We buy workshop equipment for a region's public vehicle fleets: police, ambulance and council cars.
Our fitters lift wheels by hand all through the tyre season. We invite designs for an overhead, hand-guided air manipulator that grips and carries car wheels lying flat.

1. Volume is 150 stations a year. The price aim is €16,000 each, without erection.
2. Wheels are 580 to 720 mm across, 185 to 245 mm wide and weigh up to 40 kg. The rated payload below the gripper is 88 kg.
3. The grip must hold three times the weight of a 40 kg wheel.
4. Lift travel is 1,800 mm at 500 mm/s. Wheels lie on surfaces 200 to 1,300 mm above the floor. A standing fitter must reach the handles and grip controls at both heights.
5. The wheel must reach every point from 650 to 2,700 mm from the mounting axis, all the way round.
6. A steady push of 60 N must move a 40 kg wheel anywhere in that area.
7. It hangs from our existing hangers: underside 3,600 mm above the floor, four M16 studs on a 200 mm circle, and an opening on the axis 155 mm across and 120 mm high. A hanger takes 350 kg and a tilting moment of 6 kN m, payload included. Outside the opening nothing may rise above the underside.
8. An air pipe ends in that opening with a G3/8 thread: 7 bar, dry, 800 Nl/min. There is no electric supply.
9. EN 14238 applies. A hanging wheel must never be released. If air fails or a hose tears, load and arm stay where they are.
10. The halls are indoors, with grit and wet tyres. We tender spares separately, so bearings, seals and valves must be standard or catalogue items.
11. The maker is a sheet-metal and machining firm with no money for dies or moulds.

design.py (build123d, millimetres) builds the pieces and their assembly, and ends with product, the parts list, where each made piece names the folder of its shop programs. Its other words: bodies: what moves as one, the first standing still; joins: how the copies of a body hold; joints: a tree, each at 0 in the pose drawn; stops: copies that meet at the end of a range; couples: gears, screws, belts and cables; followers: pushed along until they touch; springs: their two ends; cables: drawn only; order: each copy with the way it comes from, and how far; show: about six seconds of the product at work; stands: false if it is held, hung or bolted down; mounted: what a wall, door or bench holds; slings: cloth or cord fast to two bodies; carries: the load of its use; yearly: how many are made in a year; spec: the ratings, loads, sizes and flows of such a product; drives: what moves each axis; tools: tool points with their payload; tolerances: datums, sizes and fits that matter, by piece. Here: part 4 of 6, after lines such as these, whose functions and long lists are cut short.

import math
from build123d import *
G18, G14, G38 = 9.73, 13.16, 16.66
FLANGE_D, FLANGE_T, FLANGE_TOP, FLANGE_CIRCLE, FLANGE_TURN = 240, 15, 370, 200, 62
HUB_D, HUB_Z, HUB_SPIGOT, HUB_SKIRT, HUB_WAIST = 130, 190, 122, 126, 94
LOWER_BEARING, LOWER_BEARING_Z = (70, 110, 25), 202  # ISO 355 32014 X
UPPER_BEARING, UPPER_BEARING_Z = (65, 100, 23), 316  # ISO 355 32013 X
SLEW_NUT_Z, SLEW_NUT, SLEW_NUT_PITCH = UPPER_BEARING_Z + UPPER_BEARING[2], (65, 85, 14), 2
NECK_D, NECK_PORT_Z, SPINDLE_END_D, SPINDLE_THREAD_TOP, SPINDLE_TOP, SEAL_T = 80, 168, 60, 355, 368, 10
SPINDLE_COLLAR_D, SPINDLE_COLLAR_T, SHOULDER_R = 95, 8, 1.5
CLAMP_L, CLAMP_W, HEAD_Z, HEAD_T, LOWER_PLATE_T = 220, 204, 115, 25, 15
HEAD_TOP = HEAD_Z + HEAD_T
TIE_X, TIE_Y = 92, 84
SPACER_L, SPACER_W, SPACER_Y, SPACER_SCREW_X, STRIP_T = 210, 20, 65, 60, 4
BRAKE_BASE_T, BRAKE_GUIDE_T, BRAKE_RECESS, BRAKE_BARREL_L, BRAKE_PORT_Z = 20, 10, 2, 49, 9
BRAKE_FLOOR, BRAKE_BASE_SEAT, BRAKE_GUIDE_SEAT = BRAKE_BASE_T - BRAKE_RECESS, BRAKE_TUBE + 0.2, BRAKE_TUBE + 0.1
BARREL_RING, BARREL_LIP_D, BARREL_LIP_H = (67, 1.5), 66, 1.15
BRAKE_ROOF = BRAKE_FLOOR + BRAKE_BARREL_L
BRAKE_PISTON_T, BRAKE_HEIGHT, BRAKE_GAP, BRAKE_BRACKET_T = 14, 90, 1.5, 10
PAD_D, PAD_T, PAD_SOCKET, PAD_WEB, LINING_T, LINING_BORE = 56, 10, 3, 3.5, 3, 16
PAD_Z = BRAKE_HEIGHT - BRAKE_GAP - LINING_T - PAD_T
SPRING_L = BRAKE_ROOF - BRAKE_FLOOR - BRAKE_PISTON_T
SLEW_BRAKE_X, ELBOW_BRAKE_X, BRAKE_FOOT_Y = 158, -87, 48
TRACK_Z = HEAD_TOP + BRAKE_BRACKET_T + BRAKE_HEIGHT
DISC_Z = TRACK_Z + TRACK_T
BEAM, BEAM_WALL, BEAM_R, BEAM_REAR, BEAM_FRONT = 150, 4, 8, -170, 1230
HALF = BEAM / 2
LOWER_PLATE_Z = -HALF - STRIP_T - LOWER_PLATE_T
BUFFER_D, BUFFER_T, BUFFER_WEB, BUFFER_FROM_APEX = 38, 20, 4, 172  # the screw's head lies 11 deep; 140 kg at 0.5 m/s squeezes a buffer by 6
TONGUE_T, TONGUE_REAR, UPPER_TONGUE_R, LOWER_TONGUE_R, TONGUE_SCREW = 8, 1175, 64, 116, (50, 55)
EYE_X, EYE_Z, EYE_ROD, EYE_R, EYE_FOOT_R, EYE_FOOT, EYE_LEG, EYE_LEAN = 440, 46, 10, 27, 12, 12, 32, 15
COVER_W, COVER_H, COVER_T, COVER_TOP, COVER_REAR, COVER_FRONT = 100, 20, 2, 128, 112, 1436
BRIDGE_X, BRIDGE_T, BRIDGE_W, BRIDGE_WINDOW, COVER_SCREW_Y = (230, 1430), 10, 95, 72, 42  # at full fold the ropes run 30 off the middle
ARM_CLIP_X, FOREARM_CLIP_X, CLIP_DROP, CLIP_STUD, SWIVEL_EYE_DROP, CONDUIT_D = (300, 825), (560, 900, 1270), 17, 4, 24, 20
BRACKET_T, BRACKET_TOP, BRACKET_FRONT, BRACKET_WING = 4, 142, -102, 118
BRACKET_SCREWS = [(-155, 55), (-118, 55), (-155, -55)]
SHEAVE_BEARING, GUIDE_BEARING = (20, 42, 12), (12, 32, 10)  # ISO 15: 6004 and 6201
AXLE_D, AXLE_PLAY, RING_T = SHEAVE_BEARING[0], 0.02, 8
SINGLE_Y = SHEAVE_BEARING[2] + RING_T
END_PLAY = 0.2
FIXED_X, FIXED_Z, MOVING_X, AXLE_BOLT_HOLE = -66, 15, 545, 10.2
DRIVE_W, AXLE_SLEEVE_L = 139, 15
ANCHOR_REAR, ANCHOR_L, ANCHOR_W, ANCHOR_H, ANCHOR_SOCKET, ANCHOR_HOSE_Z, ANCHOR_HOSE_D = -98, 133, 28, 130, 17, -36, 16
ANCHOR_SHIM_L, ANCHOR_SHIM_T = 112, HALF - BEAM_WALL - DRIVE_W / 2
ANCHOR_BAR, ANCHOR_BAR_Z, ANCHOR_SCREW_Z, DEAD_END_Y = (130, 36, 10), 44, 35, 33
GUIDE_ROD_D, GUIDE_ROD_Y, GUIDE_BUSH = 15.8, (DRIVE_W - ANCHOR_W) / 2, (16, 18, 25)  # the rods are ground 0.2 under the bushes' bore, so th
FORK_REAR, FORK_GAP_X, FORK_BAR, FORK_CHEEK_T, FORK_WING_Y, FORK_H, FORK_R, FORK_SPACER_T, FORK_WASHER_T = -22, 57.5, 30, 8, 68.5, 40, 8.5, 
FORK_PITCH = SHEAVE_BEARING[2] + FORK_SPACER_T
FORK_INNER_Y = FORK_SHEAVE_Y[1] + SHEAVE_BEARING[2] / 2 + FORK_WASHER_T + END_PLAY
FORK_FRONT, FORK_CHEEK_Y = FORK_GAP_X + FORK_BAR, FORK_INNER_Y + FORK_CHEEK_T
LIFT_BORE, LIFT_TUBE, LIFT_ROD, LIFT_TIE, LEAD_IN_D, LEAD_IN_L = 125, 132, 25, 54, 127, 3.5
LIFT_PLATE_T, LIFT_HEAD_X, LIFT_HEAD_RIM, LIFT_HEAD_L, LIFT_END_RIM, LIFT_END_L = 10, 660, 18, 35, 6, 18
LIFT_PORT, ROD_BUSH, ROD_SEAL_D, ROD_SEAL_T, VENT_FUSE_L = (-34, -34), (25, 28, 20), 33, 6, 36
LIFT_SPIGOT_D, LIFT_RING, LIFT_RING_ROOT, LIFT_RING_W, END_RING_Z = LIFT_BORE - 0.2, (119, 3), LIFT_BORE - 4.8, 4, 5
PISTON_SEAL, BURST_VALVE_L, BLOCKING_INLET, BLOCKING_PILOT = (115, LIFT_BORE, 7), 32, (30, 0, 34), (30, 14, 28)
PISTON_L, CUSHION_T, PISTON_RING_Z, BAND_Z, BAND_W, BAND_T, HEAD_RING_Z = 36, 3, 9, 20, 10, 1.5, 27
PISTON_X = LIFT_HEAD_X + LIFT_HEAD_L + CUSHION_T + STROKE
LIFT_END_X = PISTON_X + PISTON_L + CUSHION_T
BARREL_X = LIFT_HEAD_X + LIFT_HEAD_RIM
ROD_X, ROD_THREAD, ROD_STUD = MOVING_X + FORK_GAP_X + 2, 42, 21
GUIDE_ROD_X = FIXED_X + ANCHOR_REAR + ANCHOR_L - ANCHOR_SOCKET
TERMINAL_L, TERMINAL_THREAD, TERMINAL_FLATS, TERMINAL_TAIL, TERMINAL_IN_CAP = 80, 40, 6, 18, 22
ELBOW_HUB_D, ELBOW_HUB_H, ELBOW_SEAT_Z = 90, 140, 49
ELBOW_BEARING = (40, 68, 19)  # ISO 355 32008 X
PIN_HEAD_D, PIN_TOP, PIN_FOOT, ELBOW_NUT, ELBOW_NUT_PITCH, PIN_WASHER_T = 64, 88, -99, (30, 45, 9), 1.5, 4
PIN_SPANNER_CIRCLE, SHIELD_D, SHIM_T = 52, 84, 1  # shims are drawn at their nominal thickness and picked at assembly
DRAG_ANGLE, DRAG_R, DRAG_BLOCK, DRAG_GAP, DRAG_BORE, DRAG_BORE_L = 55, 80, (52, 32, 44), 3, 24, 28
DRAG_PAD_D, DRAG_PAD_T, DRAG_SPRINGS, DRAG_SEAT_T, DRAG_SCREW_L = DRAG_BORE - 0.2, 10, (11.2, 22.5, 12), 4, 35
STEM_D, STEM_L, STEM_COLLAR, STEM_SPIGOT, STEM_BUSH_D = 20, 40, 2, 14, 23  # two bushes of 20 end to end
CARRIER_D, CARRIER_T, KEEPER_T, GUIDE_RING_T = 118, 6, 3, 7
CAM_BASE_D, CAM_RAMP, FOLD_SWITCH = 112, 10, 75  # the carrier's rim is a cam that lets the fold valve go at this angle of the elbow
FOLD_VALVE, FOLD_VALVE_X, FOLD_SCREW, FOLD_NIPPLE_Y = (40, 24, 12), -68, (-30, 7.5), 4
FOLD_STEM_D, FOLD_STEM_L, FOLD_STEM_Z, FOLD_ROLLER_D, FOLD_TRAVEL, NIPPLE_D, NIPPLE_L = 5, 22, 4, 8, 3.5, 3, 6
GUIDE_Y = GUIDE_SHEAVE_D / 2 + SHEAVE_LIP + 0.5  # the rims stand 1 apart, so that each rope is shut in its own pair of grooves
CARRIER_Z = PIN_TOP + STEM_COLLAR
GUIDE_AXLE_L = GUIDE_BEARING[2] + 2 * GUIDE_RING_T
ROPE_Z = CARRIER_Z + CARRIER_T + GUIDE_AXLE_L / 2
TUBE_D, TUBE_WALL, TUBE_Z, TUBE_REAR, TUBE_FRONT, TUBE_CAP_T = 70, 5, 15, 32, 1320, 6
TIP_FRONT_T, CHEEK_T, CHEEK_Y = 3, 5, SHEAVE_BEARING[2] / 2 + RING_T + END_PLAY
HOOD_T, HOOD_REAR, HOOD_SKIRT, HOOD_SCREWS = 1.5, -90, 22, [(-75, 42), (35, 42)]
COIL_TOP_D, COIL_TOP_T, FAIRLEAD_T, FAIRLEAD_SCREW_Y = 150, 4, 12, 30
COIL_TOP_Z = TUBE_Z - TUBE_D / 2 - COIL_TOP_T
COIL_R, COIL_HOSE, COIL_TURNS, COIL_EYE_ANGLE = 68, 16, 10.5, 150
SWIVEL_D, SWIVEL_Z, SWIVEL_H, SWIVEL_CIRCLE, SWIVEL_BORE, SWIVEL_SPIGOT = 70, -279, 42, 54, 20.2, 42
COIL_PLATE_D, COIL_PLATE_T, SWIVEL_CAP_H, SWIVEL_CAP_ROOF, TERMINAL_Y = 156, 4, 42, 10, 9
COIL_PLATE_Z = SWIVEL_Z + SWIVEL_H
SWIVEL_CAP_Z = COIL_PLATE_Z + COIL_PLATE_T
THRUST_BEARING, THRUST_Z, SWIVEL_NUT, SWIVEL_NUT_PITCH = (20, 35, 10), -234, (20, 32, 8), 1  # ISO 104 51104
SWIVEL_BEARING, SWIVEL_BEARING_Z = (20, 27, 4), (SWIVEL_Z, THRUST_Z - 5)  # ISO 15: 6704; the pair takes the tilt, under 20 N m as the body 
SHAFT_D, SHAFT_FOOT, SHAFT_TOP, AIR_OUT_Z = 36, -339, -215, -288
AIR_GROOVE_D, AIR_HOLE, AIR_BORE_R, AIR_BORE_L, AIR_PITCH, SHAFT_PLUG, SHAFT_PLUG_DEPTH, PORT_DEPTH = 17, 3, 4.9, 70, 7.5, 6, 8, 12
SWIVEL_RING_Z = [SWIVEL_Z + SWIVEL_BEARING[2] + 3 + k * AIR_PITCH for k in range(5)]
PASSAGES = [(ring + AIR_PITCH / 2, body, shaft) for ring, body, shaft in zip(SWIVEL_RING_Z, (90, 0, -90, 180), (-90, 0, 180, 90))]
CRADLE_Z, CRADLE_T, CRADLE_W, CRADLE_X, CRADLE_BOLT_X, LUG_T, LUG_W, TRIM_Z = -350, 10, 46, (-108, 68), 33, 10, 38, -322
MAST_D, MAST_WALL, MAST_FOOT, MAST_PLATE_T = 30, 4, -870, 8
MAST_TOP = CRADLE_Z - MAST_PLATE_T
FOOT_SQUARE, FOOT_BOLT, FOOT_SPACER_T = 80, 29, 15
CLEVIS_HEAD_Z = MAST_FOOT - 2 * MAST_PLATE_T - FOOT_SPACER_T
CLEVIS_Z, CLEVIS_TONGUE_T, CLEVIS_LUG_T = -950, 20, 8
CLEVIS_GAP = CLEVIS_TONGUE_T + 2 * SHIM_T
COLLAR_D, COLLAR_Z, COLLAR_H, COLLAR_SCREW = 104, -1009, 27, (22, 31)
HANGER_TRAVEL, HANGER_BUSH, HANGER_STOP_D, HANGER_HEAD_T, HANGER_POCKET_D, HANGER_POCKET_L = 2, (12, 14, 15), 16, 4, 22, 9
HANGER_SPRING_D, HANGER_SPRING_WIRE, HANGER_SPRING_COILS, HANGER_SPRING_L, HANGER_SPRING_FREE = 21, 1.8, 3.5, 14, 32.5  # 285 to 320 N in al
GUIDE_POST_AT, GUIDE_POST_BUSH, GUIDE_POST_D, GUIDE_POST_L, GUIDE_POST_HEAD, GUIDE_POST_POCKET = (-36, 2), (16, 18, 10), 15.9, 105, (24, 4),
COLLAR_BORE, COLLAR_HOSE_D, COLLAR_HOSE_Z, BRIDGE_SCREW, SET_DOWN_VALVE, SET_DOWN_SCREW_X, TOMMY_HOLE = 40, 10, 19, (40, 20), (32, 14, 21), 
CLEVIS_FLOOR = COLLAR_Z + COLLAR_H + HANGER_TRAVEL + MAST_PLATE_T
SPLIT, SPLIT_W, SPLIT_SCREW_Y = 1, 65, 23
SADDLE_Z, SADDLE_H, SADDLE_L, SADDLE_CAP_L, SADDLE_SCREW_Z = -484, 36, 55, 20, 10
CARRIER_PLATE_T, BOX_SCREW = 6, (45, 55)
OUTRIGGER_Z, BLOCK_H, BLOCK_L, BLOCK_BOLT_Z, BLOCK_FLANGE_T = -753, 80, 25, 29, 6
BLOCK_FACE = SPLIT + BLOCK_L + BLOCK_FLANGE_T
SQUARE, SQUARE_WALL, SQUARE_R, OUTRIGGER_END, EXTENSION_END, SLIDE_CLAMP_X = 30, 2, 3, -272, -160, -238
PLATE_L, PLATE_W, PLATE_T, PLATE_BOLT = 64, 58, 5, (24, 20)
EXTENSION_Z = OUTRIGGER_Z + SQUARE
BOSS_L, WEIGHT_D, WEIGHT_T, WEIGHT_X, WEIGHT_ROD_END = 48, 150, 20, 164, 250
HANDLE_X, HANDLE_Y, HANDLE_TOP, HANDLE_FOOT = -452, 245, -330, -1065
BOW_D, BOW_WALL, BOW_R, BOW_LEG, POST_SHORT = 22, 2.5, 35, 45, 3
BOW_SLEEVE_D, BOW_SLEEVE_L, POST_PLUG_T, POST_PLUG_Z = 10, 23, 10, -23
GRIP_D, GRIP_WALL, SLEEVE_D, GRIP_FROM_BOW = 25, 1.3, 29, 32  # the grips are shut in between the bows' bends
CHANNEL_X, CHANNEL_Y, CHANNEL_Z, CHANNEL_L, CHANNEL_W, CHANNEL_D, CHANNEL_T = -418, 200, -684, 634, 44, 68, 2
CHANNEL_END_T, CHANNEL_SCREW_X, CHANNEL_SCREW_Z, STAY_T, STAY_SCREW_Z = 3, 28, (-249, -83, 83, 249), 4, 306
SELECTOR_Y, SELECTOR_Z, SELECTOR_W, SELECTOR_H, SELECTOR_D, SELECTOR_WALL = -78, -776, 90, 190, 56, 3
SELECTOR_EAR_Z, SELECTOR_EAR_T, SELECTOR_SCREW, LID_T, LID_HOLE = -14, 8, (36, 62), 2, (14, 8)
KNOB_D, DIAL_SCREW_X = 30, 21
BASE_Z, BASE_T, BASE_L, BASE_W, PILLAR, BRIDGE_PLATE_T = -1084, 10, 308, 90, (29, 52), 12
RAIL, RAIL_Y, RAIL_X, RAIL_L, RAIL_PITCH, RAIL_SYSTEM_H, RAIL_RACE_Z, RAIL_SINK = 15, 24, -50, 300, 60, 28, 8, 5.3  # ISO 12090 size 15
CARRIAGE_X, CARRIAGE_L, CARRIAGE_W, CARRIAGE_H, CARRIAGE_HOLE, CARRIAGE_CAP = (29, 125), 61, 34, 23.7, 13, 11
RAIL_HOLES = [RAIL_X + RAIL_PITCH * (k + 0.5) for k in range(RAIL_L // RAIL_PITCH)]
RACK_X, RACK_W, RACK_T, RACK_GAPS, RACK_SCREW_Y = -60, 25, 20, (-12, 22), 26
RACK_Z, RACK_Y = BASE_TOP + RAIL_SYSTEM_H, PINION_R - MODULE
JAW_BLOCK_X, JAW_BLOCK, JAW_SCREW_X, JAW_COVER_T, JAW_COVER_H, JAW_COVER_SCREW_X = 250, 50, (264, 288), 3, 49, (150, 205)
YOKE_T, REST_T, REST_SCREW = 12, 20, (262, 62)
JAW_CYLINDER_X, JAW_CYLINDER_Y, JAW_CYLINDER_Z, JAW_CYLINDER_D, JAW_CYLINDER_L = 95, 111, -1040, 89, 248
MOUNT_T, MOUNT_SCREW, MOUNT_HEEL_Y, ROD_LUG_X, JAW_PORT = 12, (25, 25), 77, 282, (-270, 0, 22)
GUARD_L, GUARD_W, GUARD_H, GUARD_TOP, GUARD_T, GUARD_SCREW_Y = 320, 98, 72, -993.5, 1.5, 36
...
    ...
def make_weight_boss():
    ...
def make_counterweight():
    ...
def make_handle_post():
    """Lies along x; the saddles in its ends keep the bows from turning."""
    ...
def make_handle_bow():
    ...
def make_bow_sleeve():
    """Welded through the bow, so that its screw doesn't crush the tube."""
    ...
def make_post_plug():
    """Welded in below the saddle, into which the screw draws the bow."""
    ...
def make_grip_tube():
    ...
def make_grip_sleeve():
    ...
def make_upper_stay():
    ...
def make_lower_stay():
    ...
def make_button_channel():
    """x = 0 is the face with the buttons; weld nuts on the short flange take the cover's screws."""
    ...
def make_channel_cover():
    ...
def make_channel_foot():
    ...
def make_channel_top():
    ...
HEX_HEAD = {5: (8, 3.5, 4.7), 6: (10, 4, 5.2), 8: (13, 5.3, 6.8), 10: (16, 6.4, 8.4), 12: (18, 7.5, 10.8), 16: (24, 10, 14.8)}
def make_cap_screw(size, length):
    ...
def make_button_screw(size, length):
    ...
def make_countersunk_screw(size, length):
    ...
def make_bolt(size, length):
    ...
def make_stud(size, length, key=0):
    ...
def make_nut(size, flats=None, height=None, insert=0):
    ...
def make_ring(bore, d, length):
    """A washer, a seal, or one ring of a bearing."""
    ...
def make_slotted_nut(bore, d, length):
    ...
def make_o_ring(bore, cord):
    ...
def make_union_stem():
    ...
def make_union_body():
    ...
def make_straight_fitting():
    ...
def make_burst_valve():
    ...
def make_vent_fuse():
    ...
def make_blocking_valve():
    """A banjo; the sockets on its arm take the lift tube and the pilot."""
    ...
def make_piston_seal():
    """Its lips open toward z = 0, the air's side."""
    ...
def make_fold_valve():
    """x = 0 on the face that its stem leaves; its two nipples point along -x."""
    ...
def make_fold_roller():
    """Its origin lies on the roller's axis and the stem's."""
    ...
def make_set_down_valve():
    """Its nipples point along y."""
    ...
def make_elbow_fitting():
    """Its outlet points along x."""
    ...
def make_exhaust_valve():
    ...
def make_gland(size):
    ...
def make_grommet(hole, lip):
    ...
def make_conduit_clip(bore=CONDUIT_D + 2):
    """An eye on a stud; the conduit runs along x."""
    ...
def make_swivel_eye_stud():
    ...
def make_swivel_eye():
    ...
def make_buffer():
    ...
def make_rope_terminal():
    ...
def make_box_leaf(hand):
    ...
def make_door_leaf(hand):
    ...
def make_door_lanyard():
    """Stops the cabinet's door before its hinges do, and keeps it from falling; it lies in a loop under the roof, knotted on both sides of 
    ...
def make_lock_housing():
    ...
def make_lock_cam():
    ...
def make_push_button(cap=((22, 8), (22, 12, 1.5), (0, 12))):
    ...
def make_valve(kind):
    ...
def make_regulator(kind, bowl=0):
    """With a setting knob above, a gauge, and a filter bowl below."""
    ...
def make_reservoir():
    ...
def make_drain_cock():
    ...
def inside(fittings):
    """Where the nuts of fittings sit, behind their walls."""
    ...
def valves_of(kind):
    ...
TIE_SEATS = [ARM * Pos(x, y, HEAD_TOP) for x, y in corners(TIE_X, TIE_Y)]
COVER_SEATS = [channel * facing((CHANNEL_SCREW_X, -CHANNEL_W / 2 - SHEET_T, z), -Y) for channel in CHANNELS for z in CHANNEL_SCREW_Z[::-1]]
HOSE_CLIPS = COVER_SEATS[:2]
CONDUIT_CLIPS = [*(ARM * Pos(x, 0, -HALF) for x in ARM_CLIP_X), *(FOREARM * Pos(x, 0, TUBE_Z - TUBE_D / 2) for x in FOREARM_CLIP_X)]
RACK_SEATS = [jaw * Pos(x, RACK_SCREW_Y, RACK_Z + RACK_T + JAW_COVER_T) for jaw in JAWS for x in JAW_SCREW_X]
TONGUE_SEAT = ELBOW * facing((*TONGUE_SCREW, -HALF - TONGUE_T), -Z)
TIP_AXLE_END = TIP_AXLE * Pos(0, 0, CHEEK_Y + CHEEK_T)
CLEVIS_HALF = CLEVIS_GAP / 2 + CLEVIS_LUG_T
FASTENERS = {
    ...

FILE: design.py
    "Tie washer": ("ISO7089 M12", TIE_SEATS),
    "Tie nut": ("ISO7040 M12", [place * Pos(0, 0, 2.5) for place in TIE_SEATS]),
    "Brake screw": ("ISO4762 M6x85", [brake * facing((x, y, -BRAKE_BRACKET_T), -Z) for brake in BRAKES for x, y in BRAKE_MOUNTS]),
    "Brake tie screw": ("ISO4762 M6x65", [brake * Pos(x, y, BRAKE_ROOF - BRAKE_RECESS + BRAKE_GUIDE_T) for brake in BRAKES for x, y in BRAKE_TIES]),
    "Brake foot screw": ("ISO4017 M10x25", [ARM * Pos(TIE_X, side * BRAKE_FOOT_Y, HEAD_TOP + BRAKE_BRACKET_T) for side in SIDES]),
    "Pad screw": ("ISO7380 M5x12", [brake * Pos(0, 0, PAD_Z + PAD_SOCKET + PAD_WEB) for brake in BRAKES]),
    "Bracket screw": ("ISO7380 M6x25", [ARM * facing((x, side * (HALF + BRACKET_T), z), side * Y) for side in SIDES for x, z in BRACKET_SCREWS]),
    "Buffer washer": ("ISO7093 M6", [place * Pos(0, 0, BUFFER_WEB) for place in BUFFERS]),
    "Buffer screw": ("ISO7380 M6x16", [place * Pos(0, 0, BUFFER_WEB + 1.6) for place in BUFFERS]),
    "Rope cover screw": ("ISO7380 M5x10", [ARM * Pos(x, side * COVER_SCREW_Y, COVER_TOP) for x in BRIDGE_X for side in SIDES]),
    "Cylinder tie rod": ("ROD M8x590", [on_axis(LIFT_END_X + LIFT_END_L + LIFT_PLATE_T + 12) * Pos(x, y) for x, y in corners(LIFT_TIE, LIFT_TIE)]),
    "Cylinder nut": ("ISO7040 M8", [ARM * facing((x, y, z), way) for x, way in ((LIFT_HEAD_X - LIFT_PLATE_T, -X), (LIFT_END_X + LIFT_END_L + LIFT_PLATE_T, X))
                                     for y, z in corners(LIFT_TIE, LIFT_TIE)]),
    "Guide rod screw": ("ISO10642 M8x25", [on_axis(LIFT_HEAD_X) * Pos(side * GUIDE_ROD_Y, 0) for side in SIDES]),
    "Rod lock nut": ("ISO4035 M16", [on_axis(MOVING_X + FORK_FRONT)]),
    "Fork set screw": ("ISO4026 M4x10", [ARM * Pos(MOVING_X, FORK_INNER_Y + FORK_CHEEK_T / 2, (AXLE_D - AXLE_PLAY) / 2 + 10)]),
    "Set screw": ("ISO4026 M6x6", [ARM * facing((GUIDE_ROD_X + ANCHOR_SOCKET / 2, side * (GUIDE_ROD_Y + GUIDE_ROD_D / 2 + 6), 0), side * Y) for side in SIDES]),
    "Anchor screw": ("ISO4762 M6x20", [ARM * facing((ANCHOR_BAR_X, side * GUIDE_ROD_Y, ANCHOR_SCREW_Z), -X) for side in SIDES]),
    "Axle screw": ("ISO7380 M10x20", [FIXED_AXLE * facing((0, 0, side * HALF), side * Z) for side in SIDES]),
    "Anchor nut": ("ISO4032 M8", [place * facing((0, 0, TERMINAL_TAIL), -Z) for place in TERMINALS[:2]]),
    "Anchor lock nut": ("ISO4035 M8", [place * Pos(0, 0, TERMINAL_TAIL + ANCHOR_BAR[2]) for place in TERMINALS[:2]]),

    "Rope nut": ("ISO7040 M8", [place * facing((0, 0, TERMINAL_IN_CAP - SWIVEL_CAP_ROOF), -Z) for place in TERMINALS[2:]]),
    "Terminal nut": ("ISO4032 M8", [place * Pos(0, 0, TERMINAL_IN_CAP) for place in TERMINALS[2:]]),
    "Drag screw": (f"ISO4017 M10x{DRAG_SCREW_L}", [DRAG * Pos(0, 0, DRAG_PAD_T + DRAG_SPRINGS[2] + DRAG_SEAT_T + DRAG_SCREW_L)]),
    "Drag nut": ("ISO4032 M10", [DRAG * Pos(0, 0, DRAG_GAP + DRAG_BLOCK[2])]),
    "Fold valve screw": ("ISO7380 M4x20", [FOLD_SENSOR * Pos(x, y, FOLD_VALVE[2]) for x, y in FOLD_SCREWS]),
    "Tongue washer": ("ISO7089 M8", [TONGUE_SEAT]),
    "Tongue screw": ("ISO4017 M8x8", [TONGUE_SEAT * Pos(0, 0, 1.6)]),
    "Carrier screw": ("ISO10642 M6x16", [GUIDE * facing((0, side * GUIDE_Y, CARRIER_Z), -Z) for side in SIDES]),
    "Keeper screw, thread lock": ("ISO7380 M6x12", [place * Pos(0, 0, GUIDE_AXLE_L / 2 + KEEPER_T) for place in GUIDE_SHEAVES]),
    "Tip washer": ("ISO7093 M8", [TIP_AXLE_END]),
    "Tip screw, thread lock": ("ISO7380 M8x16", [TIP_AXLE_END * Pos(0, 0, 2)]),
    "Hood screw": ("ISO7380 M4x6", [TIP * facing((x, side * (CHEEK_Y + CHEEK_T + HOOD_T), z), side * Y) for side in SIDES for x, z in HOOD_SCREWS]),
    "Fairlead screw": ("ISO7380 M4x16", [ROPES * facing((0, side * FAIRLEAD_SCREW_Y, COIL_TOP_Z - FAIRLEAD_T), -Z) for side in SIDES]),
    "Cabinet screw, thread lock": ("ISO7380 M6x12", [CABINET * facing((x, y, -BRACKET_T), -Z) for x, y in CABINET_SCREWS]),
    "Panel screw, thread lock": ("ISO7380 M6x12", [CABINET * Pos(x, y, PANEL_Z + PANEL_T) for x, y in CABINET_SCREWS]),
    "Panel valve screw": ("ISO7380 M5x10", [CABINET * place * Pos(0, 0, PANEL_T) for place in valve_screws(PANEL_VALVES)]),
    "Wall valve screw, thread lock": ("ISO7380 M5x10", [CABINET * place * Pos(0, 0, SHEET_T) for place in valve_screws(CABINET_VALVES)]),
    "Tool valve screw": ("ISO7380 M5x10", [VALVE_BOX * place * Pos(0, 0, SHEET_T) for place in valve_screws(TOOL_VALVES)]),
    "Box leaf screw, thread lock": ("ISO7380 M4x6", [hinge * facing((-HINGE_OUT - SHEET_T, 0, -HINGE_SCREW), -X) for hinge in HINGES]),
    "Door leaf screw, thread lock": ("ISO7380 M4x6", [hinge * facing((DOOR_LAP - HINGE_OUT - SHEET_T, 0, HINGE_SCREW), -X) for hinge in HINGES]),
    "Swivel screw": ("ISO10642 M6x60", [ROPES * facing((x, y, SWIVEL_Z), -Z) for x, y in circle_points(SWIVEL_CIRCLE, 4, 45)]),
    "Shaft plug": (f"ISO4026 M{SHAFT_PLUG}x6", [SWIVEL * Pos(radial(angle, AIR_BORE_R, SHAFT_TOP)) for _, _, angle in PASSAGES]),
    "Trim screw": ("ISO4017 M16x180", [TOOL * facing((CRADLE_X[1], 0, TRIM_Z), X)]),
    "Trim nut": ("ISO4032 M16", [TOOL * facing((CRADLE_X[1] - LUG_T, 0, TRIM_Z), -X), SWIVEL * facing((SHAFT_D / 2, 0, TRIM_Z), X)]),
    "Cradle bolt": ("ISO10642 M8x30", [TOOL * Pos(side * CRADLE_BOLT_X, 0, CRADLE_Z + CRADLE_T) for side in SIDES]),
    "Cradle nut": ("ISO7040 M8", [TOOL * facing((side * CRADLE_BOLT_X, 0, MAST_TOP), -Z) for side in SIDES]),
    "Foot bolt": ("ISO4017 M8x45", [TOOL * Pos(x, y, MAST_FOOT) for x, y in corners(FOOT_BOLT, FOOT_BOLT)]),
    "Foot nut": ("ISO7040 M8", [TOOL * facing((x, y, CLEVIS_HEAD_Z), -Z) for x, y in corners(FOOT_BOLT, FOOT_BOLT)]),
    "Clevis bolt": ("ISO4017 M12x60", [TOOL * facing((0, -CLEVIS_HALF, CLEVIS_Z), -Y)]),
    "Clevis nut": ("ISO7040 M12", [TOOL * facing((0, CLEVIS_HALF, CLEVIS_Z), Y)]),
    "Collar screw": ("ISO4762 M6x20", [TOOL * Pos(x, y, CLEVIS_FLOOR) for x, y in corners(*COLLAR_SCREW)]),
    "Guide post screw": ("ISO4762 M10x25", [GUIDE_POST * Pos(0, 0, MAST_PLATE_T)]),
    "Bridge screw": ("ISO10642 M6x25", [TOOL * facing((x, y, COLLAR_Z - BRIDGE_PLATE_T), -Z) for x, y in corners(*BRIDGE_SCREW)]),
    "Set-down screw": ("ISO4762 M4x30", [TOOL * Pos(side * SET_DOWN_SCREW_X, 0, COLLAR_Z + SET_DOWN_VALVE[2]) for side in SIDES]),
    "Finger washer": ("ISO7093 M8", [tip * facing((0, 0, 0), -Z) for tip in FINGER_TIPS]),
    "Finger screw, thread lock": ("ISO7380 M8x16", [tip * facing((0, 0, -2), -Z) for tip in FINGER_TIPS]),
    "Saddle screw": ("ISO4762 M6x30", [TOOL * facing((-SPLIT - SADDLE_CAP_L, y, SADDLE_Z + z), -X) for y, z in corners(SPLIT_SCREW_Y, SADDLE_SCREW_Z)]),
    "Valve box screw, thread lock": ("ISO7380 M6x8", [VALVE_BOX * Pos(x, y, SHEET_T) for x, y in corners(*BOX_SCREW)]),
    "Outrigger bolt": ("ISO4017 M8x75", [TOOL * facing((-BLOCK_FACE, y, OUTRIGGER_Z + z), -X) for y, z in corners(SPLIT_SCREW_Y, BLOCK_BOLT_Z)]),
    "Outrigger nut": ("ISO7040 M8", [TOOL * facing((BLOCK_FACE, y, OUTRIGGER_Z + z), X) for y, z in corners(SPLIT_SCREW_Y, BLOCK_BOLT_Z)]),
    "Weight rod": ("ROD M12x190", [TOOL * facing((WEIGHT_ROD_END, 0, OUTRIGGER_Z), X)]),
    "Weight nut": ("ISO4032 M12", [TOOL * facing((x, 0, OUTRIGGER_Z), X) for x in (BLOCK_FACE + BOSS_L, WEIGHT_X - HEX_HEAD[12][2], WEIGHT_X + 2 * WEIGHT_T)]),
    "Slide clamp bolt": ("ISO4017 M6x80", [TUBE_CLAMPS[0][0] * Pos(x, y) for x, y in corners(*PLATE_BOLT)]),
    "Post clamp bolt": ("ISO4017 M6x50", [TUBE_CLAMPS[1][0] * Pos(x, y) for x, y in corners(*PLATE_BOLT)]),
    "Selector bolt": ("ISO4017 M6x60", [TUBE_CLAMPS[2][0] * Pos(x, y) for x, y in corners(*PLATE_BOLT)]),
    "Clamp nut": ("ISO7040 M6", [place * facing((x, y, -grip), -Z) for place, grip in TUBE_CLAMPS for x, y in corners(*PLATE_BOLT)]),
    "Bow screw": ("ISO7380 M6x35", [bow * Pos(0, 0, BOW_SLEEVE_L / 2) for bow in BOWS]),
    "Stay screw": ("ISO7380 M5x16", [channel * facing((-STAY_T, 0, end * STAY_SCREW_Z), -X) for channel in CHANNELS for end in SIDES]),
    "Stay nut": ("ISO7040 M5", [channel * facing((CHANNEL_T, 0, end * STAY_SCREW_Z), X) for channel in CHANNELS for end in SIDES]),
    "Channel screw, thread lock": ("ISO7380 M4x8", [*(place * Pos(0, 0, 1) for place in HOSE_CLIPS), *COVER_SEATS[2:]]),
    "Dial screw": ("ISO4762 M4x12", [DIAL * Pos(side * DIAL_SCREW_X, 0) for side in SIDES]),
    "Lid screw": ("TAPPING 3.5x13", [SELECTOR * Pos(x, y, SELECTOR_D + LID_T) for x, y in corners(*SELECTOR_SCREW)]),
    "Pillar screw": ("ISO4762 M8x80", [TOOL * Pos(x, y, COLLAR_Z) for x, y in corners(*PILLAR)]),
    "Rail screw": ("ISO4762 M4x16", [jaw * facing((x, RAIL_Y, RACK_Z - RAIL + RAIL_SINK), -Z) for jaw in JAWS for x in RAIL_HOLES]),
    "Carriage screw": ("ISO4762 M4x14", [jaw * facing((at + x, RAIL_Y + y, BASE_Z), -Z) for jaw in JAWS for at in CARRIAGE_X
                                         for x, y in corners(CARRIAGE_HOLE, CARRIAGE_HOLE)]),  # class 10.9, tightened to 4.5 N m
    "Jaw cover screw": ("ISO4762 M5x12", [jaw * Pos(x, RACK_SCREW_Y, RACK_Z + RACK_T + JAW_COVER_T) for jaw in JAWS for x in JAW_COVER_SCREW_X]),
    "Rack washer": ("ISO7089 M8", RACK_SEATS),
    "Rack screw": ("ISO4762 M8x65", [place * Pos(0, 0, 1.6) for place in RACK_SEATS]),  # class 10.9, tightened to 34 N m
    "Yoke screw": ("ISO4762 M8x60", [jaw * Pos(x, -RACK_SCREW_Y, RACK_Z + RACK_T) for jaw in JAWS for x in JAW_SCREW_X]),
    "Rest screw, thread lock": ("ISO10642 M6x30", [jaw * facing((REST_SCREW[0], side * REST_SCREW[1], TYRE_TOP), -Z) for jaw in JAWS for side in SIDES]),
    "Mount screw": ("ISO4762 M10x25", [JAW_CYLINDER * facing((MOUNT_T, y, z), X) for y, z in corners(*MOUNT_SCREW)]),
    "Guard screw": ("ISO7380 M5x10", [TOOL * Pos(JAW_CYLINDER_X + MOUNT_T / 2, JAW_CYLINDER_Y + side * GUARD_SCREW_Y, GUARD_TOP) for side in SIDES]),
}
WASHERS = {"ISO7089 M8": (8.4, 16, 1.6), "ISO7089 M12": (13, 24, 2.5), "ISO7089 M16": (17, 30, 3), "ISO7093 M6": (6.4, 18, 1.6), "ISO7093 M8": (8.4, 24, 2)}


def sizes_in(designation):
    return [float(size) for size in designation.split()[1].lstrip("M").split("x")]


def fasteners(name):
    designation, places = FASTENERS[name]
    make = {"ISO4762": make_cap_screw, "ISO7380": make_button_screw, "TAPPING": make_button_screw, "ISO10642": make_countersunk_screw, "ISO4017": make_bolt,
            "ROD": make_stud, "ISO4026": lambda size, length: make_stud(size, length, size / 2), "ISO4032": make_nut,
            "ISO4035": lambda size: make_nut(size, height=size / 2), "ISO7040": lambda size: make_nut(size, insert=0.3 * size)}
    part = make_ring(*WASHERS[designation]) if designation in WASHERS else make[designation.split()[0]](*sizes_in(designation))
    return each(places, part)


def each(places, part):
    return [place * part for place in places]


def inner_ring(bearing, *race, corner=()):
    """race: the diameter at which the rings part; a taper bearing has one for each end."""
    bore, _, width = bearing
    with BuildPart() as piece:
        revolve(half_section([(bore, 0, *corner), (race[0], 0), (race[-1], width), (bore, width)]), Axis.Z)
    return piece.part


def outer_ring(bearing, *race):
    _, d, width = bearing
    with BuildPart() as piece:
        revolve(half_section([(race[0] + 0.06, 0), (d, 0), (d, width), (race[-1] + 0.06, width)]), Axis.Z)
    return piece.part


# ---------------------------------------------------------------- Assembly
if __name__ == "__main__":
    assembly = Compound(children=[
        ARM * Pos(0, 0, FLANGE_TOP - FLANGE_T) * Rot(0, 0, FLANGE_TURN) * make_ceiling_flange(),  # Ceiling flange-1
        ARM * Pos(0, 0, HUB_Z) * make_slew_hub(),  # Slew hub-1
        ARM * Pos(0, 0, DISC_Z) * make_brake_disc(),  # Brake disc-1
        ARM * Pos(0, 0, TRACK_Z) * make_brake_track(),  # Brake track-1
        ARM * Pos(0, 0, LOWER_BEARING_Z) * outer_ring(LOWER_BEARING, 100, 88),  # Lower slew bearing cup-1
        ARM * Pos(0, 0, LOWER_BEARING_Z) * inner_ring(LOWER_BEARING, 100, 88, corner=[SHOULDER_R]),  # Lower slew bearing cone-1
        ARM * Pos(0, 0, UPPER_BEARING_Z) * outer_ring(UPPER_BEARING, 80, 92),  # Upper slew bearing cup-1
        ARM * Pos(0, 0, UPPER_BEARING_Z) * inner_ring(UPPER_BEARING, 80, 92),  # Upper slew bearing cone-1
        ARM * Pos(0, 0, HUB_Z + 1) * make_ring(NECK_D, LOWER_BEARING[1], SEAL_T),  # Lower slew seal-1
        ARM * Pos(0, 0, SPINDLE_TOP - SEAL_T - 1) * make_ring(SPINDLE_END_D, UPPER_BEARING[1], SEAL_T),  # Upper slew seal-1
        ARM * Pos(0, 0, HEAD_TOP) * make_spindle(),  # Spindle-1
        ARM * Pos(0, 0, SLEW_NUT_Z) * make_slotted_nut(*SLEW_NUT),  # Slew lock nut-1
        ARM * facing((0, 0, HEAD_Z - SPINDLE_COLLAR_T), -Z) * make_stud(G38, 10, 8),  # Spindle plug-1
        ARM * Pos(0, 0, SPINDLE_TOP) * make_union_stem(),  # Union stem-1
        ARM * Pos(0, 0, SPINDLE_TOP) * make_union_body(),  # Union body-1
        ARM * Pos(0, 0, HEAD_Z) * make_head_plate(),  # Head plate-1
        *each([ARM * Pos(0, side * SPACER_Y, HEAD_Z) for side in SIDES], make_spacer_block()),  # Spacer block
        ARM * Pos(0, 0, LOWER_PLATE_Z) * make_lower_plate(),  # Lower plate-1
        SUPPLY_FITTING * make_straight_fitting(),  # Straight fitting-1

        BRAKES[0] * Pos(0, 0, -BRAKE_BRACKET_T) * make_slew_brake_bracket(),  # Slew brake bracket-1
        BRAKES[1] * Pos(0, 0, -BRAKE_BRACKET_T) * make_elbow_brake_bracket(),  # Elbow brake bracket-1
        *each(BRAKES, make_brake_base()),  # Brake base
        *each([brake * Pos(0, 0, BRAKE_FLOOR + BARREL_LIP_H / 2) for brake in BRAKES], make_o_ring(*BARREL_RING)),  # Barrel O-ring
        *each([brake * Pos(0, 0, BRAKE_ROOF - BRAKE_BARREL_L) for brake in BRAKES], make_brake_barrel()),  # Brake barrel
        *each([brake * Pos(0, 0, BRAKE_ROOF - BRAKE_RECESS) for brake in BRAKES], make_brake_guide()),  # Brake guide
        *each([brake * Pos(0, 0, BRAKE_FLOOR) for brake in BRAKES], make_brake_piston()),  # Brake piston
        *each([brake * Pos(0, 0, BRAKE_FLOOR + BRAKE_PISTON_T / 2) for brake in BRAKES], make_o_ring(57, 3)),  # Brake O-ring
        *each([brake * Pos(0, 0, BRAKE_ROOF - SPRING_L) for brake in BRAKES], make_brake_spring()),  # Brake spring
        *each([brake * Pos(0, 0, PAD_Z) for brake in BRAKES], make_brake_pad()),  # Brake pad
        *each([brake * Pos(0, 0, PAD_Z + PAD_T) for brake in BRAKES], make_ring(LINING_BORE, PAD_D, LINING_T)),  # Brake lining
        *each(EXHAUST_VALVES, make_exhaust_valve()),  # Quick exhaust valve

        ARM * make_beam(),  # Beam-1
        *each([ARM * Pos(0, y, z) for y, z in corners(SPACER_Y, HALF + STRIP_T / 2)], make_clamp_strip()),  # Clamp strip
        ARM * Pos(BEAM_FRONT, 0, 0) * make_nose(),  # Nose-1
        ELBOW * Pos(0, 0, HALF) * make_upper_tongue(),  # Upper tongue-1
        ELBOW * Pos(0, 0, -HALF - TONGUE_T) * make_lower_tongue(),  # Lower tongue-1
        ARM * facing((EYE_X, -HALF - EYE_ROD / 2, EYE_Z), -Y) * make_lifting_eye(),  # Lifting eye-1
        ARM * facing((BRIDGE_X[0], 0, COVER_TOP - COVER_T), X) * make_rear_bridge(),  # Rear bridge-1
        ARM * facing((BRIDGE_X[1], 0, COVER_TOP - COVER_T), X) * make_front_bridge(),  # Front bridge-1
        ARM * facing((0, 0, COVER_TOP), -Z) * make_rope_cover(),  # Rope cover-1
        ARM * Pos(CABINET_X, HALF, 0) * make_left_cabinet_bracket(),  # Left cabinet bracket-1
        ARM * Pos(CABINET_X, -HALF, 0) * make_right_cabinet_bracket(),  # Right cabinet bracket-1
        BUFFER_SEATS[1] * make_buffer_post(),  # Buffer post-1
        BUFFERS[0] * make_buffer_cup(),  # Buffer cup-1
        *each(BUFFERS, make_buffer()),  # Buffer
        *each(CONDUIT_CLIPS, make_conduit_clip()),  # Conduit eye
        ELBOW * Pos(0, 0, PIN_FOOT) * make_swivel_eye_stud(),  # Swivel eye stud-1
        GUIDE * Pos(0, 0, PIN_FOOT) * make_swivel_eye(),  # Swivel eye-1
        *each([place * Pos(0, 0, -LOOP_SLEEVE_L / 2) for place in LOOP_SLEEVES], make_ring(SUPPLY_HOSE_D - 0.4, 21, LOOP_SLEEVE_L)),  # Hose sleeve

        *each([on_axis(LIFT_HEAD_X - LIFT_PLATE_T), on_axis(LIFT_END_X + LIFT_END_L)], make_cylinder_plate()),  # Cylinder plate
        on_axis(LIFT_HEAD_X) * make_cylinder_head(),  # Cylinder head-1
        BURST_VALVE * make_burst_valve(),  # Burst valve-1
        BLOCKING_VALVE * make_blocking_valve(),  # Blocking valve-1
        on_axis(LIFT_HEAD_X + ROD_SEAL_T) * make_ring(*ROD_BUSH),  # Rod bush-1
        on_axis(LIFT_HEAD_X) * make_ring(LIFT_ROD - 0.6, ROD_SEAL_D, ROD_SEAL_T),  # Rod seal-1
        on_axis(LIFT_HEAD_X + HEAD_RING_Z) * make_o_ring(*LIFT_RING),  # Head O-ring-1
        on_axis(BARREL_X) * make_cylinder_barrel(),  # Cylinder barrel-1
        on_axis(LIFT_END_X) * make_cylinder_end(),  # Cylinder end-1
        on_axis(LIFT_END_X + END_RING_Z) * make_o_ring(*LIFT_RING),  # End O-ring-1
        on_axis(LIFT_END_X + LIFT_END_L) * make_vent_fuse(),  # Vent fuse-1
        on_axis(PISTON_X) * make_lift_piston(),  # Lift piston-1
        on_axis(PISTON_X + PISTON_RING_Z - PISTON_SEAL[2] / 2) * make_piston_seal(),  # Piston seal-1
        on_axis(PISTON_X + BAND_Z) * make_ring(LIFT_BORE - 2 * BAND_T, LIFT_BORE - 0.1, BAND_W),  # Guide band-1
        *each([on_axis(PISTON_X - CUSHION_T), on_axis(PISTON_X + PISTON_L)], make_piston_cushion()),  # Piston cushion
        on_axis(ROD_X) * make_piston_rod(),  # Piston rod-1
        *each([on_axis(GUIDE_ROD_X) * Pos(side * GUIDE_ROD_Y, 0) for side in SIDES], make_guide_rod()),  # Guide rod
        *each([on_axis(MOVING_X + FORK_FRONT - GUIDE_BUSH[2]) * Pos(side * GUIDE_ROD_Y, 0) for side in SIDES], make_ring(*GUIDE_BUSH)),  # Guide bush
        ARM * Pos(MOVING_X, 0, 0) * make_sheave_fork(),  # Sheave fork-1
        *each([ARM * Pos(FIXED_X, side * GUIDE_ROD_Y, 0) for side in SIDES], make_anchor_block()),  # Anchor block
        *each([ARM * facing((FIXED_X, side * (DRIVE_W + ANCHOR_SHIM_T) / 2, 0), -Y) for side in SIDES], make_anchor_shim()),  # Anchor shim
        on_axis(ANCHOR_BAR_X) * make_anchor_bar(),  # Anchor bar-1
        FIXED_AXLE * Pos(0, 0, -DRIVE_W / 2) * make_fixed_axle(),  # Fixed axle-1
        MOVING_AXLE * make_moving_axle(),  # Moving axle-1
        *each([axle * facing((0, 0, side * SHEAVE_BEARING[2] / 2), side * Z) for axle in (FIXED_AXLE, TIP_AXLE) for side in SIDES], make_sheave_spacer()),  # Sheave spacer
        *each([FIXED_AXLE * facing((0, 0, side * (SINGLE_Y + SHEAVE_BEARING[2] / 2)), side * Z) for side in SIDES], make_axle_sleeve()),  # Axle sleeve
        *each([MOVING_AXLE * facing((0, 0, side * k * FORK_PITCH), side * Z) for k in range(2) for side in SIDES], make_fork_spacer()),  # Fork spacer
        *each([MOVING_AXLE * facing((0, 0, side * (FORK_INNER_Y - END_PLAY)), -side * Z) for side in SIDES], make_fork_washer()),  # Fork washer
        *each(SINGLE_SHEAVES, make_single_sheave()),  # Single sheave
        FIXED_AXLE * make_exit_sheave(),  # Exit sheave-1
        TIP_AXLE * make_twin_sheave(),  # Twin sheave-1

        *each([place * Pos(0, 0, -SHEAVE_BEARING[2] / 2) for place in ROPE_SHEAVES], inner_ring(SHEAVE_BEARING, 27)),  # Sheave bearing inner ring
        *each([place * Pos(0, 0, -SHEAVE_BEARING[2] / 2) for place in ROPE_SHEAVES], outer_ring(SHEAVE_BEARING, 27)),  # Sheave bearing outer ring
        *each(TERMINALS, make_rope_terminal()),  # Rope terminal

        FOREARM * make_elbow_hub(),  # Elbow hub-1
        *each([ELBOW * facing((0, 0, side * ELBOW_SEAT_Z), side * Z) for side in SIDES], outer_ring(ELBOW_BEARING, 52, 61)),  # Elbow bearing cup
        *each([ELBOW * facing((0, 0, side * ELBOW_SEAT_Z), side * Z) for side in SIDES], inner_ring(ELBOW_BEARING, 52, 61)),  # Elbow bearing cone
        *each([ELBOW * facing((0, 0, side * (HALF - SHIM_T)), -side * Z) for side in SIDES], make_elbow_shield()),  # Elbow shield
        *each([ELBOW * facing((0, 0, side * HALF), -side * Z) for side in SIDES], make_elbow_shim()),  # Elbow shim
        ELBOW * Pos(0, 0, -ELBOW_SEAT_Z) * make_elbow_spacer(),  # Elbow spacer-1
        ELBOW * Pos(0, 0, ELBOW_SEAT_Z - SHIM_T) * make_ring(ELBOW_BEARING[0], 50, SHIM_T),  # Preload shim-1
        ELBOW * make_elbow_pin(),  # Elbow pin-1
        ELBOW * facing((0, 0, -HALF - TONGUE_T), -Z) * make_pin_washer(),  # Pin washer-1
        ELBOW * facing((0, 0, -HALF - TONGUE_T - PIN_WASHER_T), -Z) * make_slotted_nut(*ELBOW_NUT),  # Elbow lock nut-1
        *each([ELBOW * Pos(0, 0, PIN_TOP - k * STEM_L / 2) for k in (1, 2)], make_ring(STEM_D, STEM_BUSH_D, STEM_L / 2)),  # Stem bush
        GUIDE * Pos(0, 0, PIN_TOP) * make_guide_stem(),  # Guide stem-1
        GUIDE * Pos(0, 0, CARRIER_Z) * make_guide_carrier(),  # Guide carrier-1
        FOLD_SENSOR * make_fold_valve(),  # Fold valve-1
        ELBOW * Pos(-(CAM_BASE_D + FOLD_ROLLER_D) / 2, 0, HALF + TONGUE_T + FOLD_STEM_Z) * make_fold_roller(),  # Fold roller-1
        GUIDE * Pos(0, 0, ROPE_Z + GUIDE_AXLE_L / 2) * make_guide_keeper(),  # Guide keeper-1
        *each([place * Pos(0, 0, -GUIDE_AXLE_L / 2) for place in GUIDE_SHEAVES], make_guide_axle()),  # Guide axle
        *each([place * Pos(0, 0, GUIDE_BEARING[2] / 2) for place in GUIDE_SHEAVES], make_guide_spacer()),  # Guide spacer
        *each(GUIDE_SHEAVES, make_guide_sheave()),  # Guide sheave
        *each([place * Pos(0, 0, -GUIDE_BEARING[2] / 2) for place in GUIDE_SHEAVES], inner_ring(GUIDE_BEARING, 18.4)),  # Guide bearing inner ring
        *each([place * Pos(0, 0, -GUIDE_BEARING[2] / 2) for place in GUIDE_SHEAVES], outer_ring(GUIDE_BEARING, 18.4)),  # Guide bearing outer ring
        FOREARM * Pos(0, 0, TUBE_Z) * make_forearm_tube(),  # Forearm tube-1
        FOREARM * facing((ELBOW_HUB_D / 2, 0, TUBE_Z - TUBE_D / 2), -Y) * make_forearm_gusset(),  # Forearm gusset-1
        DRAG * Pos(0, 0, DRAG_GAP) * make_drag_block(),  # Drag block-1
        DRAG * Pos(0, 0, DRAG_PAD_T) * make_stud(DRAG_PAD_D, DRAG_PAD_T),  # Drag pad-1
        DRAG * Pos(0, 0, DRAG_PAD_T) * make_ring(*DRAG_SPRINGS),  # Drag spring-1
        DRAG * Pos(0, 0, DRAG_PAD_T + DRAG_SPRINGS[2]) * make_drag_seat(),  # Drag seat-1
        FOREARM * facing((TUBE_FRONT, 0, TUBE_Z), X) * make_tube_cap(),  # Tube cap-1
        *each([TIP * facing((0, side * (CHEEK_Y + CHEEK_T / 2), 0), -Y) for side in SIDES], make_tip_cheek()),  # Tip cheek
        TIP * facing((0, 0, 0), -Y) * make_tip_front(),  # Tip front-1
        TIP * make_tip_hood(),  # Tip hood-1
        TIP_AXLE * Pos(0, 0, -CHEEK_Y - CHEEK_T) * make_tip_axle(),  # Tip axle-1
        ROPES * Pos(0, 0, COIL_TOP_Z) * make_coil_top_plate(),  # Coil top plate-1
        ROPES * Pos(0, 0, COIL_TOP_Z - FAIRLEAD_T) * make_fairlead(),  # Fairlead-1

        CABINET * make_cabinet(),  # Cabinet-1
        DOORS[0] * make_cabinet_door(),  # Cabinet door-1
        LANYARD * make_door_lanyard(),  # Door lanyard-1
        VALVE_BOX * make_valve_box(),  # Valve box-1
        DOORS[1] * make_valve_box_door(),  # Valve box door-1
        *each(HINGES[:2], make_box_leaf(1)),  # Right box leaf
        *each(HINGES[:2], make_door_leaf(1)),  # Right door leaf
        *each(HINGES[2:], make_box_leaf(-1)),  # Left box leaf
        *each(HINGES[2:], make_door_leaf(-1)),  # Left door leaf
        *each([lock * Pos(SHEET_T - LOCK_IN, 0, -BUMPER_T) for lock in LOCKS], make_lock_keeper()),  # Lock keeper
        *each([lock * facing((SHEET_T - LOCK_IN + 13, 0, -BUMPER_T), -Z) for lock in LOCKS], make_stud(10, BUMPER_T)),  # Door bumper
        *each(LOCKS, make_lock_housing()),  # Lock housing
        *each(LOCKS, make_lock_cam()),  # Lock cam
        *each([lock * Pos(0, 0, SHEET_T) for lock in LOCKS], make_nut(LOCK_D, 21, 4)),  # Lock ring
        *each([CABINET * Pos(x, y, SHEET_T) for x, y in CABINET_SCREWS], make_nut(6, 13, STANDOFF_L)),  # Panel standoff
        CABINET * Pos(0, 0, PANEL_Z) * make_valve_panel(),  # Valve panel-1
        *each(valves_of("Filter regulator"), make_regulator("Filter regulator", bowl=BOWL_L)),  # Filter regulator
        *each(valves_of("Balance regulator"), make_regulator("Balance regulator")),  # Balance regulator
        *each(valves_of("Non-return valve"), make_valve("Non-return valve")),  # Non-return valve
        *each(valves_of("Manifold"), make_valve("Manifold")),  # Manifold
        *each(valves_of("Shuttle valve"), make_valve("Shuttle valve")),  # Shuttle valve
        *each(valves_of("Relay valve"), make_valve("Relay valve")),  # Relay valve
        *each(valves_of("Flow fuse"), make_valve("Flow fuse")),  # Flow fuse
        *each(valves_of("Run valve"), make_valve("Run valve")),  # Run valve
        *each(valves_of("Lowering valve"), make_valve("Lowering valve")),  # Lowering valve
        *each(valves_of("Memory valve"), make_valve("Memory valve")),  # Memory valve
        *each(valves_of("Interlock valve"), make_valve("Interlock valve")),  # Interlock valve
        *each(valves_of("Restart valve"), make_valve("Restart valve")),  # Restart valve
        *each(valves_of("Delay valve"), make_valve("Delay valve")),  # Delay valve
        *each(valves_of("Two-pressure valve"), make_valve("Two-pressure valve")),  # Two-pressure valve
        *each(valves_of("Brake valve"), make_valve("Brake valve")),  # Brake valve
        *each(valves_of("Jaw valve"), make_valve("Jaw valve")),  # Jaw valve
        *each(valves_of("Threshold valve"), make_valve("Threshold valve")),  # Threshold valve
        *each(valves_of("Two-hand valve"), make_valve("Two-hand valve")),  # Two-hand valve
        CABINET * on_floor(CABINET_SIZE, RESERVOIR_AT, -1) * facing((0, 0, -SHEET_T), -Z) * make_reservoir(),  # Reservoir-1
        CABINET * on_floor(CABINET_SIZE, RESERVOIR_AT, -1) * make_drain_cock(),  # Drain cock-1
        *each(GROMMETS, make_grommet(GROMMET_HOLE, 2)),  # Grommet
        MEMBRANE * make_grommet(MEMBRANE_HOLE, 4),  # Membrane grommet-1
        DRAIN * make_elbow_fitting(),  # Drain elbow-1
        DRAIN * facing((0, 0, -SHEET_T), -Z) * make_nut(G18, 14, 4),  # Drain nut-1
        *each([place for place, wall in GLANDS], make_gland(CONDUIT_D)),  # Conduit gland
        *each(inside(GLANDS), make_nut(CONDUIT_D, 24, 4)),  # Conduit gland nut
        *each([place for place, wall in TRUNK_GLANDS], make_gland(TRUNK_D)),  # Trunk gland
        *each(inside(TRUNK_GLANDS), make_nut(TRUNK_D, 38, 5)),  # Trunk gland nut

        ROPES * Pos(0, 0, SWIVEL_Z) * make_swivel_body(),  # Swivel body-1
        ROPES * Pos(0, 0, COIL_PLATE_Z) * make_coil_plate(),  # Coil plate-1
        COIL_EYE * make_conduit_clip(COIL_HOSE),  # Coil eye-1
        ROPES * Pos(0, 0, SWIVEL_CAP_Z) * make_swivel_cap(),  # Swivel cap-1
        SWIVEL * Pos(0, 0, SWIVEL_Z) * make_swivel_shaft(),  # Swivel shaft-1
        *each([SWIVEL * Pos(0, 0, z) for z in SWIVEL_RING_Z], make_o_ring(16, 2)),  # Swivel O-ring
        *each([SWIVEL * Pos(0, 0, z) for z in SWIVEL_BEARING_Z], inner_ring(SWIVEL_BEARING, 23.5)),  # Swivel bearing inner ring
        *each([SWIVEL * Pos(0, 0, z) for z in SWIVEL_BEARING_Z], outer_ring(SWIVEL_BEARING, 23.5)),  # Swivel bearing outer ring
        SWIVEL * Pos(0, 0, THRUST_Z) * make_ring(THRUST_BEARING[0] + 1, THRUST_BEARING[1], THRUST_BEARING[2] / 2),  # Thrust bearing housing ring-1
        SWIVEL * Pos(0, 0, THRUST_Z + THRUST_BEARING[2] / 2) * make_ring(*THRUST_BEARING[:2], THRUST_BEARING[2] / 2),  # Thrust bearing shaft ring-1
        SWIVEL * Pos(0, 0, THRUST_Z + THRUST_BEARING[2]) * make_slotted_nut(*SWIVEL_NUT),  # Swivel lock nut-1
        *each(SMALL_FITTINGS, make_elbow_fitting()),  # Angle fitting

        TOOL * Pos(0, 0, CRADLE_Z) * make_cradle_base(),  # Cradle base-1
        *each([TOOL * facing((x, 0, TRIM_Z), X) for x in (CRADLE_X[0], CRADLE_X[1] - LUG_T)], make_cradle_lug()),  # Cradle lug
        TOOL * Pos(0, 0, MAST_TOP) * make_mast_head(),  # Mast head-1
        TOOL * Pos(0, 0, MAST_FOOT) * make_mast(),  # Mast-1
        *each([TOOL * Pos(0, 0, z) for z in (MAST_FOOT - MAST_PLATE_T, CLEVIS_HEAD_Z)], make_mast_flange()),  # Mast flange
        TOOL * Pos(0, 0, CLEVIS_HEAD_Z + MAST_PLATE_T) * make_mast_spacer(),  # Mast spacer-1
        TOOL * facing((0, -CLEVIS_TONGUE_T / 2, CLEVIS_Z), Y) * make_clevis_tongue(),  # Clevis tongue-1
        *each([TOOL * facing((0, y, CLEVIS_Z), -Y) for y in (-CLEVIS_GAP / 2, CLEVIS_HALF)], make_clevis_lug()),  # Clevis lug
        *each([TOOL * facing((0, side * CLEVIS_TONGUE_T / 2, CLEVIS_Z), side * Y) for side in SIDES], make_clevis_shim()),  # Clevis shim
        TOOL * Pos(0, 0, CLEVIS_FLOOR - MAST_PLATE_T) * make_clevis_flange(),  # Clevis flange-1
        TOOL * Pos(0, 0, COLLAR_Z) * make_collar(),  # Collar-1
        GUIDE_POST * make_guide_post(),  # Guide post-1
        *each(POST_BUSHES, make_ring(*GUIDE_POST_BUSH)),  # Post bush
        *each(HANGERS, make_hanger_pin()),  # Hanger pin
        *each([place * Pos(0, 0, COLLAR_H - HANGER_POCKET_L - HANGER_BUSH[2]) for place in HANGERS], make_ring(*HANGER_BUSH)),  # Hanger bush
        *each([place * Pos(0, 0, -HANGER_SPRING_L) for place in HANGERS], make_hanger_spring()),  # Hanger spring
        TOOL * Pos(0, 0, COLLAR_Z) * make_set_down_valve(),  # Set-down valve-1
        TOOL * Pos(0, 0, CLEVIS_FLOOR - MAST_PLATE_T) * make_stud(5, 16),  # Set-down stem-1
        TOOL * Pos(0, 0, SADDLE_Z) * make_box_saddle(),  # Box saddle-1
        JAWS[1] * Pos(0, 0, SADDLE_Z) * make_saddle_cap(),  # Saddle cap-1
        VALVE_BOX * Pos(0, 0, -CARRIER_PLATE_T) * make_box_carrier(),  # Box carrier-1

        *each([half * Pos(0, 0, OUTRIGGER_Z) for half in JAWS], make_outrigger_clamp()),  # Outrigger clamp
        TOOL * facing((-SPLIT - BLOCK_L, 0, OUTRIGGER_Z), -X) * make_outrigger_flange(),  # Outrigger flange-1
        TOOL * facing((SPLIT + BLOCK_L, 0, OUTRIGGER_Z), X) * make_weight_flange(),  # Weight flange-1
        TOOL * facing((BLOCK_FACE, 0, OUTRIGGER_Z), X) * make_weight_boss(),  # Weight boss-1
        *each([TOOL * facing((WEIGHT_X + k * WEIGHT_T, 0, OUTRIGGER_Z), X) for k in range(2)], make_counterweight()),  # Counterweight
        TOOL * Pos(OUTRIGGER_END, 0, OUTRIGGER_Z) * make_outrigger(),  # Outrigger-1
        TOOL * Pos(HANDLE_X + SQUARE / 2 + PLATE_T, 0, EXTENSION_Z) * make_extension(),  # Extension-1
        *each([*(place * Pos(0, 0, -PLATE_T) for place, grip in TUBE_CLAMPS), *(place * Pos(0, 0, -grip) for place, grip in TUBE_CLAMPS)], make_clamp_plate()),  # Clamp plate
        TOOL * facing((HANDLE_X, 0, HANDLE_FOOT + POST_SHORT), Y, Z) * make_handle_post(),  # Handle post-1
        *each([bow * Pos(0, 0, POST_PLUG_Z) for bow in BOWS], make_post_plug()),  # Post plug
        *each(BOWS, make_bow_sleeve()),  # Bow sleeve
        *each(BOWS, make_handle_bow()),  # Handle bow
        *each([TOOL * Pos(HANDLE_X, side * HANDLE_Y, HANDLE_FOOT + GRIP_FROM_BOW) for side in SIDES], make_grip_tube()),  # Grip tube
        *each([TOOL * Pos(HANDLE_X, side * HANDLE_Y, HANDLE_FOOT + GRIP_FROM_BOW) for side in SIDES], make_grip_sleeve()),  # Grip sleeve
        *each([BOWS[0] * Pos(0, side * CHANNEL_Y, 0) for side in SIDES], make_upper_stay()),  # Upper stay
        *each([BOWS[1] * Pos(0, side * CHANNEL_Y, 0) for side in SIDES], make_lower_stay()),  # Lower stay
        *each(CHANNELS, make_button_channel()),  # Button channel
        *each(CHANNELS, make_channel_cover()),  # Channel cover
        *each(inside((seat, SHEET_T + CHANNEL_T) for seat in COVER_SEATS), make_nut(4, 9, 3.5)),  # Weld nut
        *each([TOOL * Pos(CHANNEL_X + CHANNEL_D / 2, side * CHANNEL_Y, CHANNEL_Z + CHANNEL_L / 2) for side in SIDES], make_channel_top()),  # Channel top
        *each([TOOL * facing((CHANNEL_X + CHANNEL_D / 2, side * CHANNEL_Y, CHANNEL_Z - CHANNEL_L / 2), -Z) for side in SIDES], make_channel_foot()),  # Channel foot
        *each([place for place, wall in BLACK_BUTTONS], make_push_button()),  # Black button valve
        *each([place for place, wall in RED_BUTTONS], make_push_button()),  # Red button valve
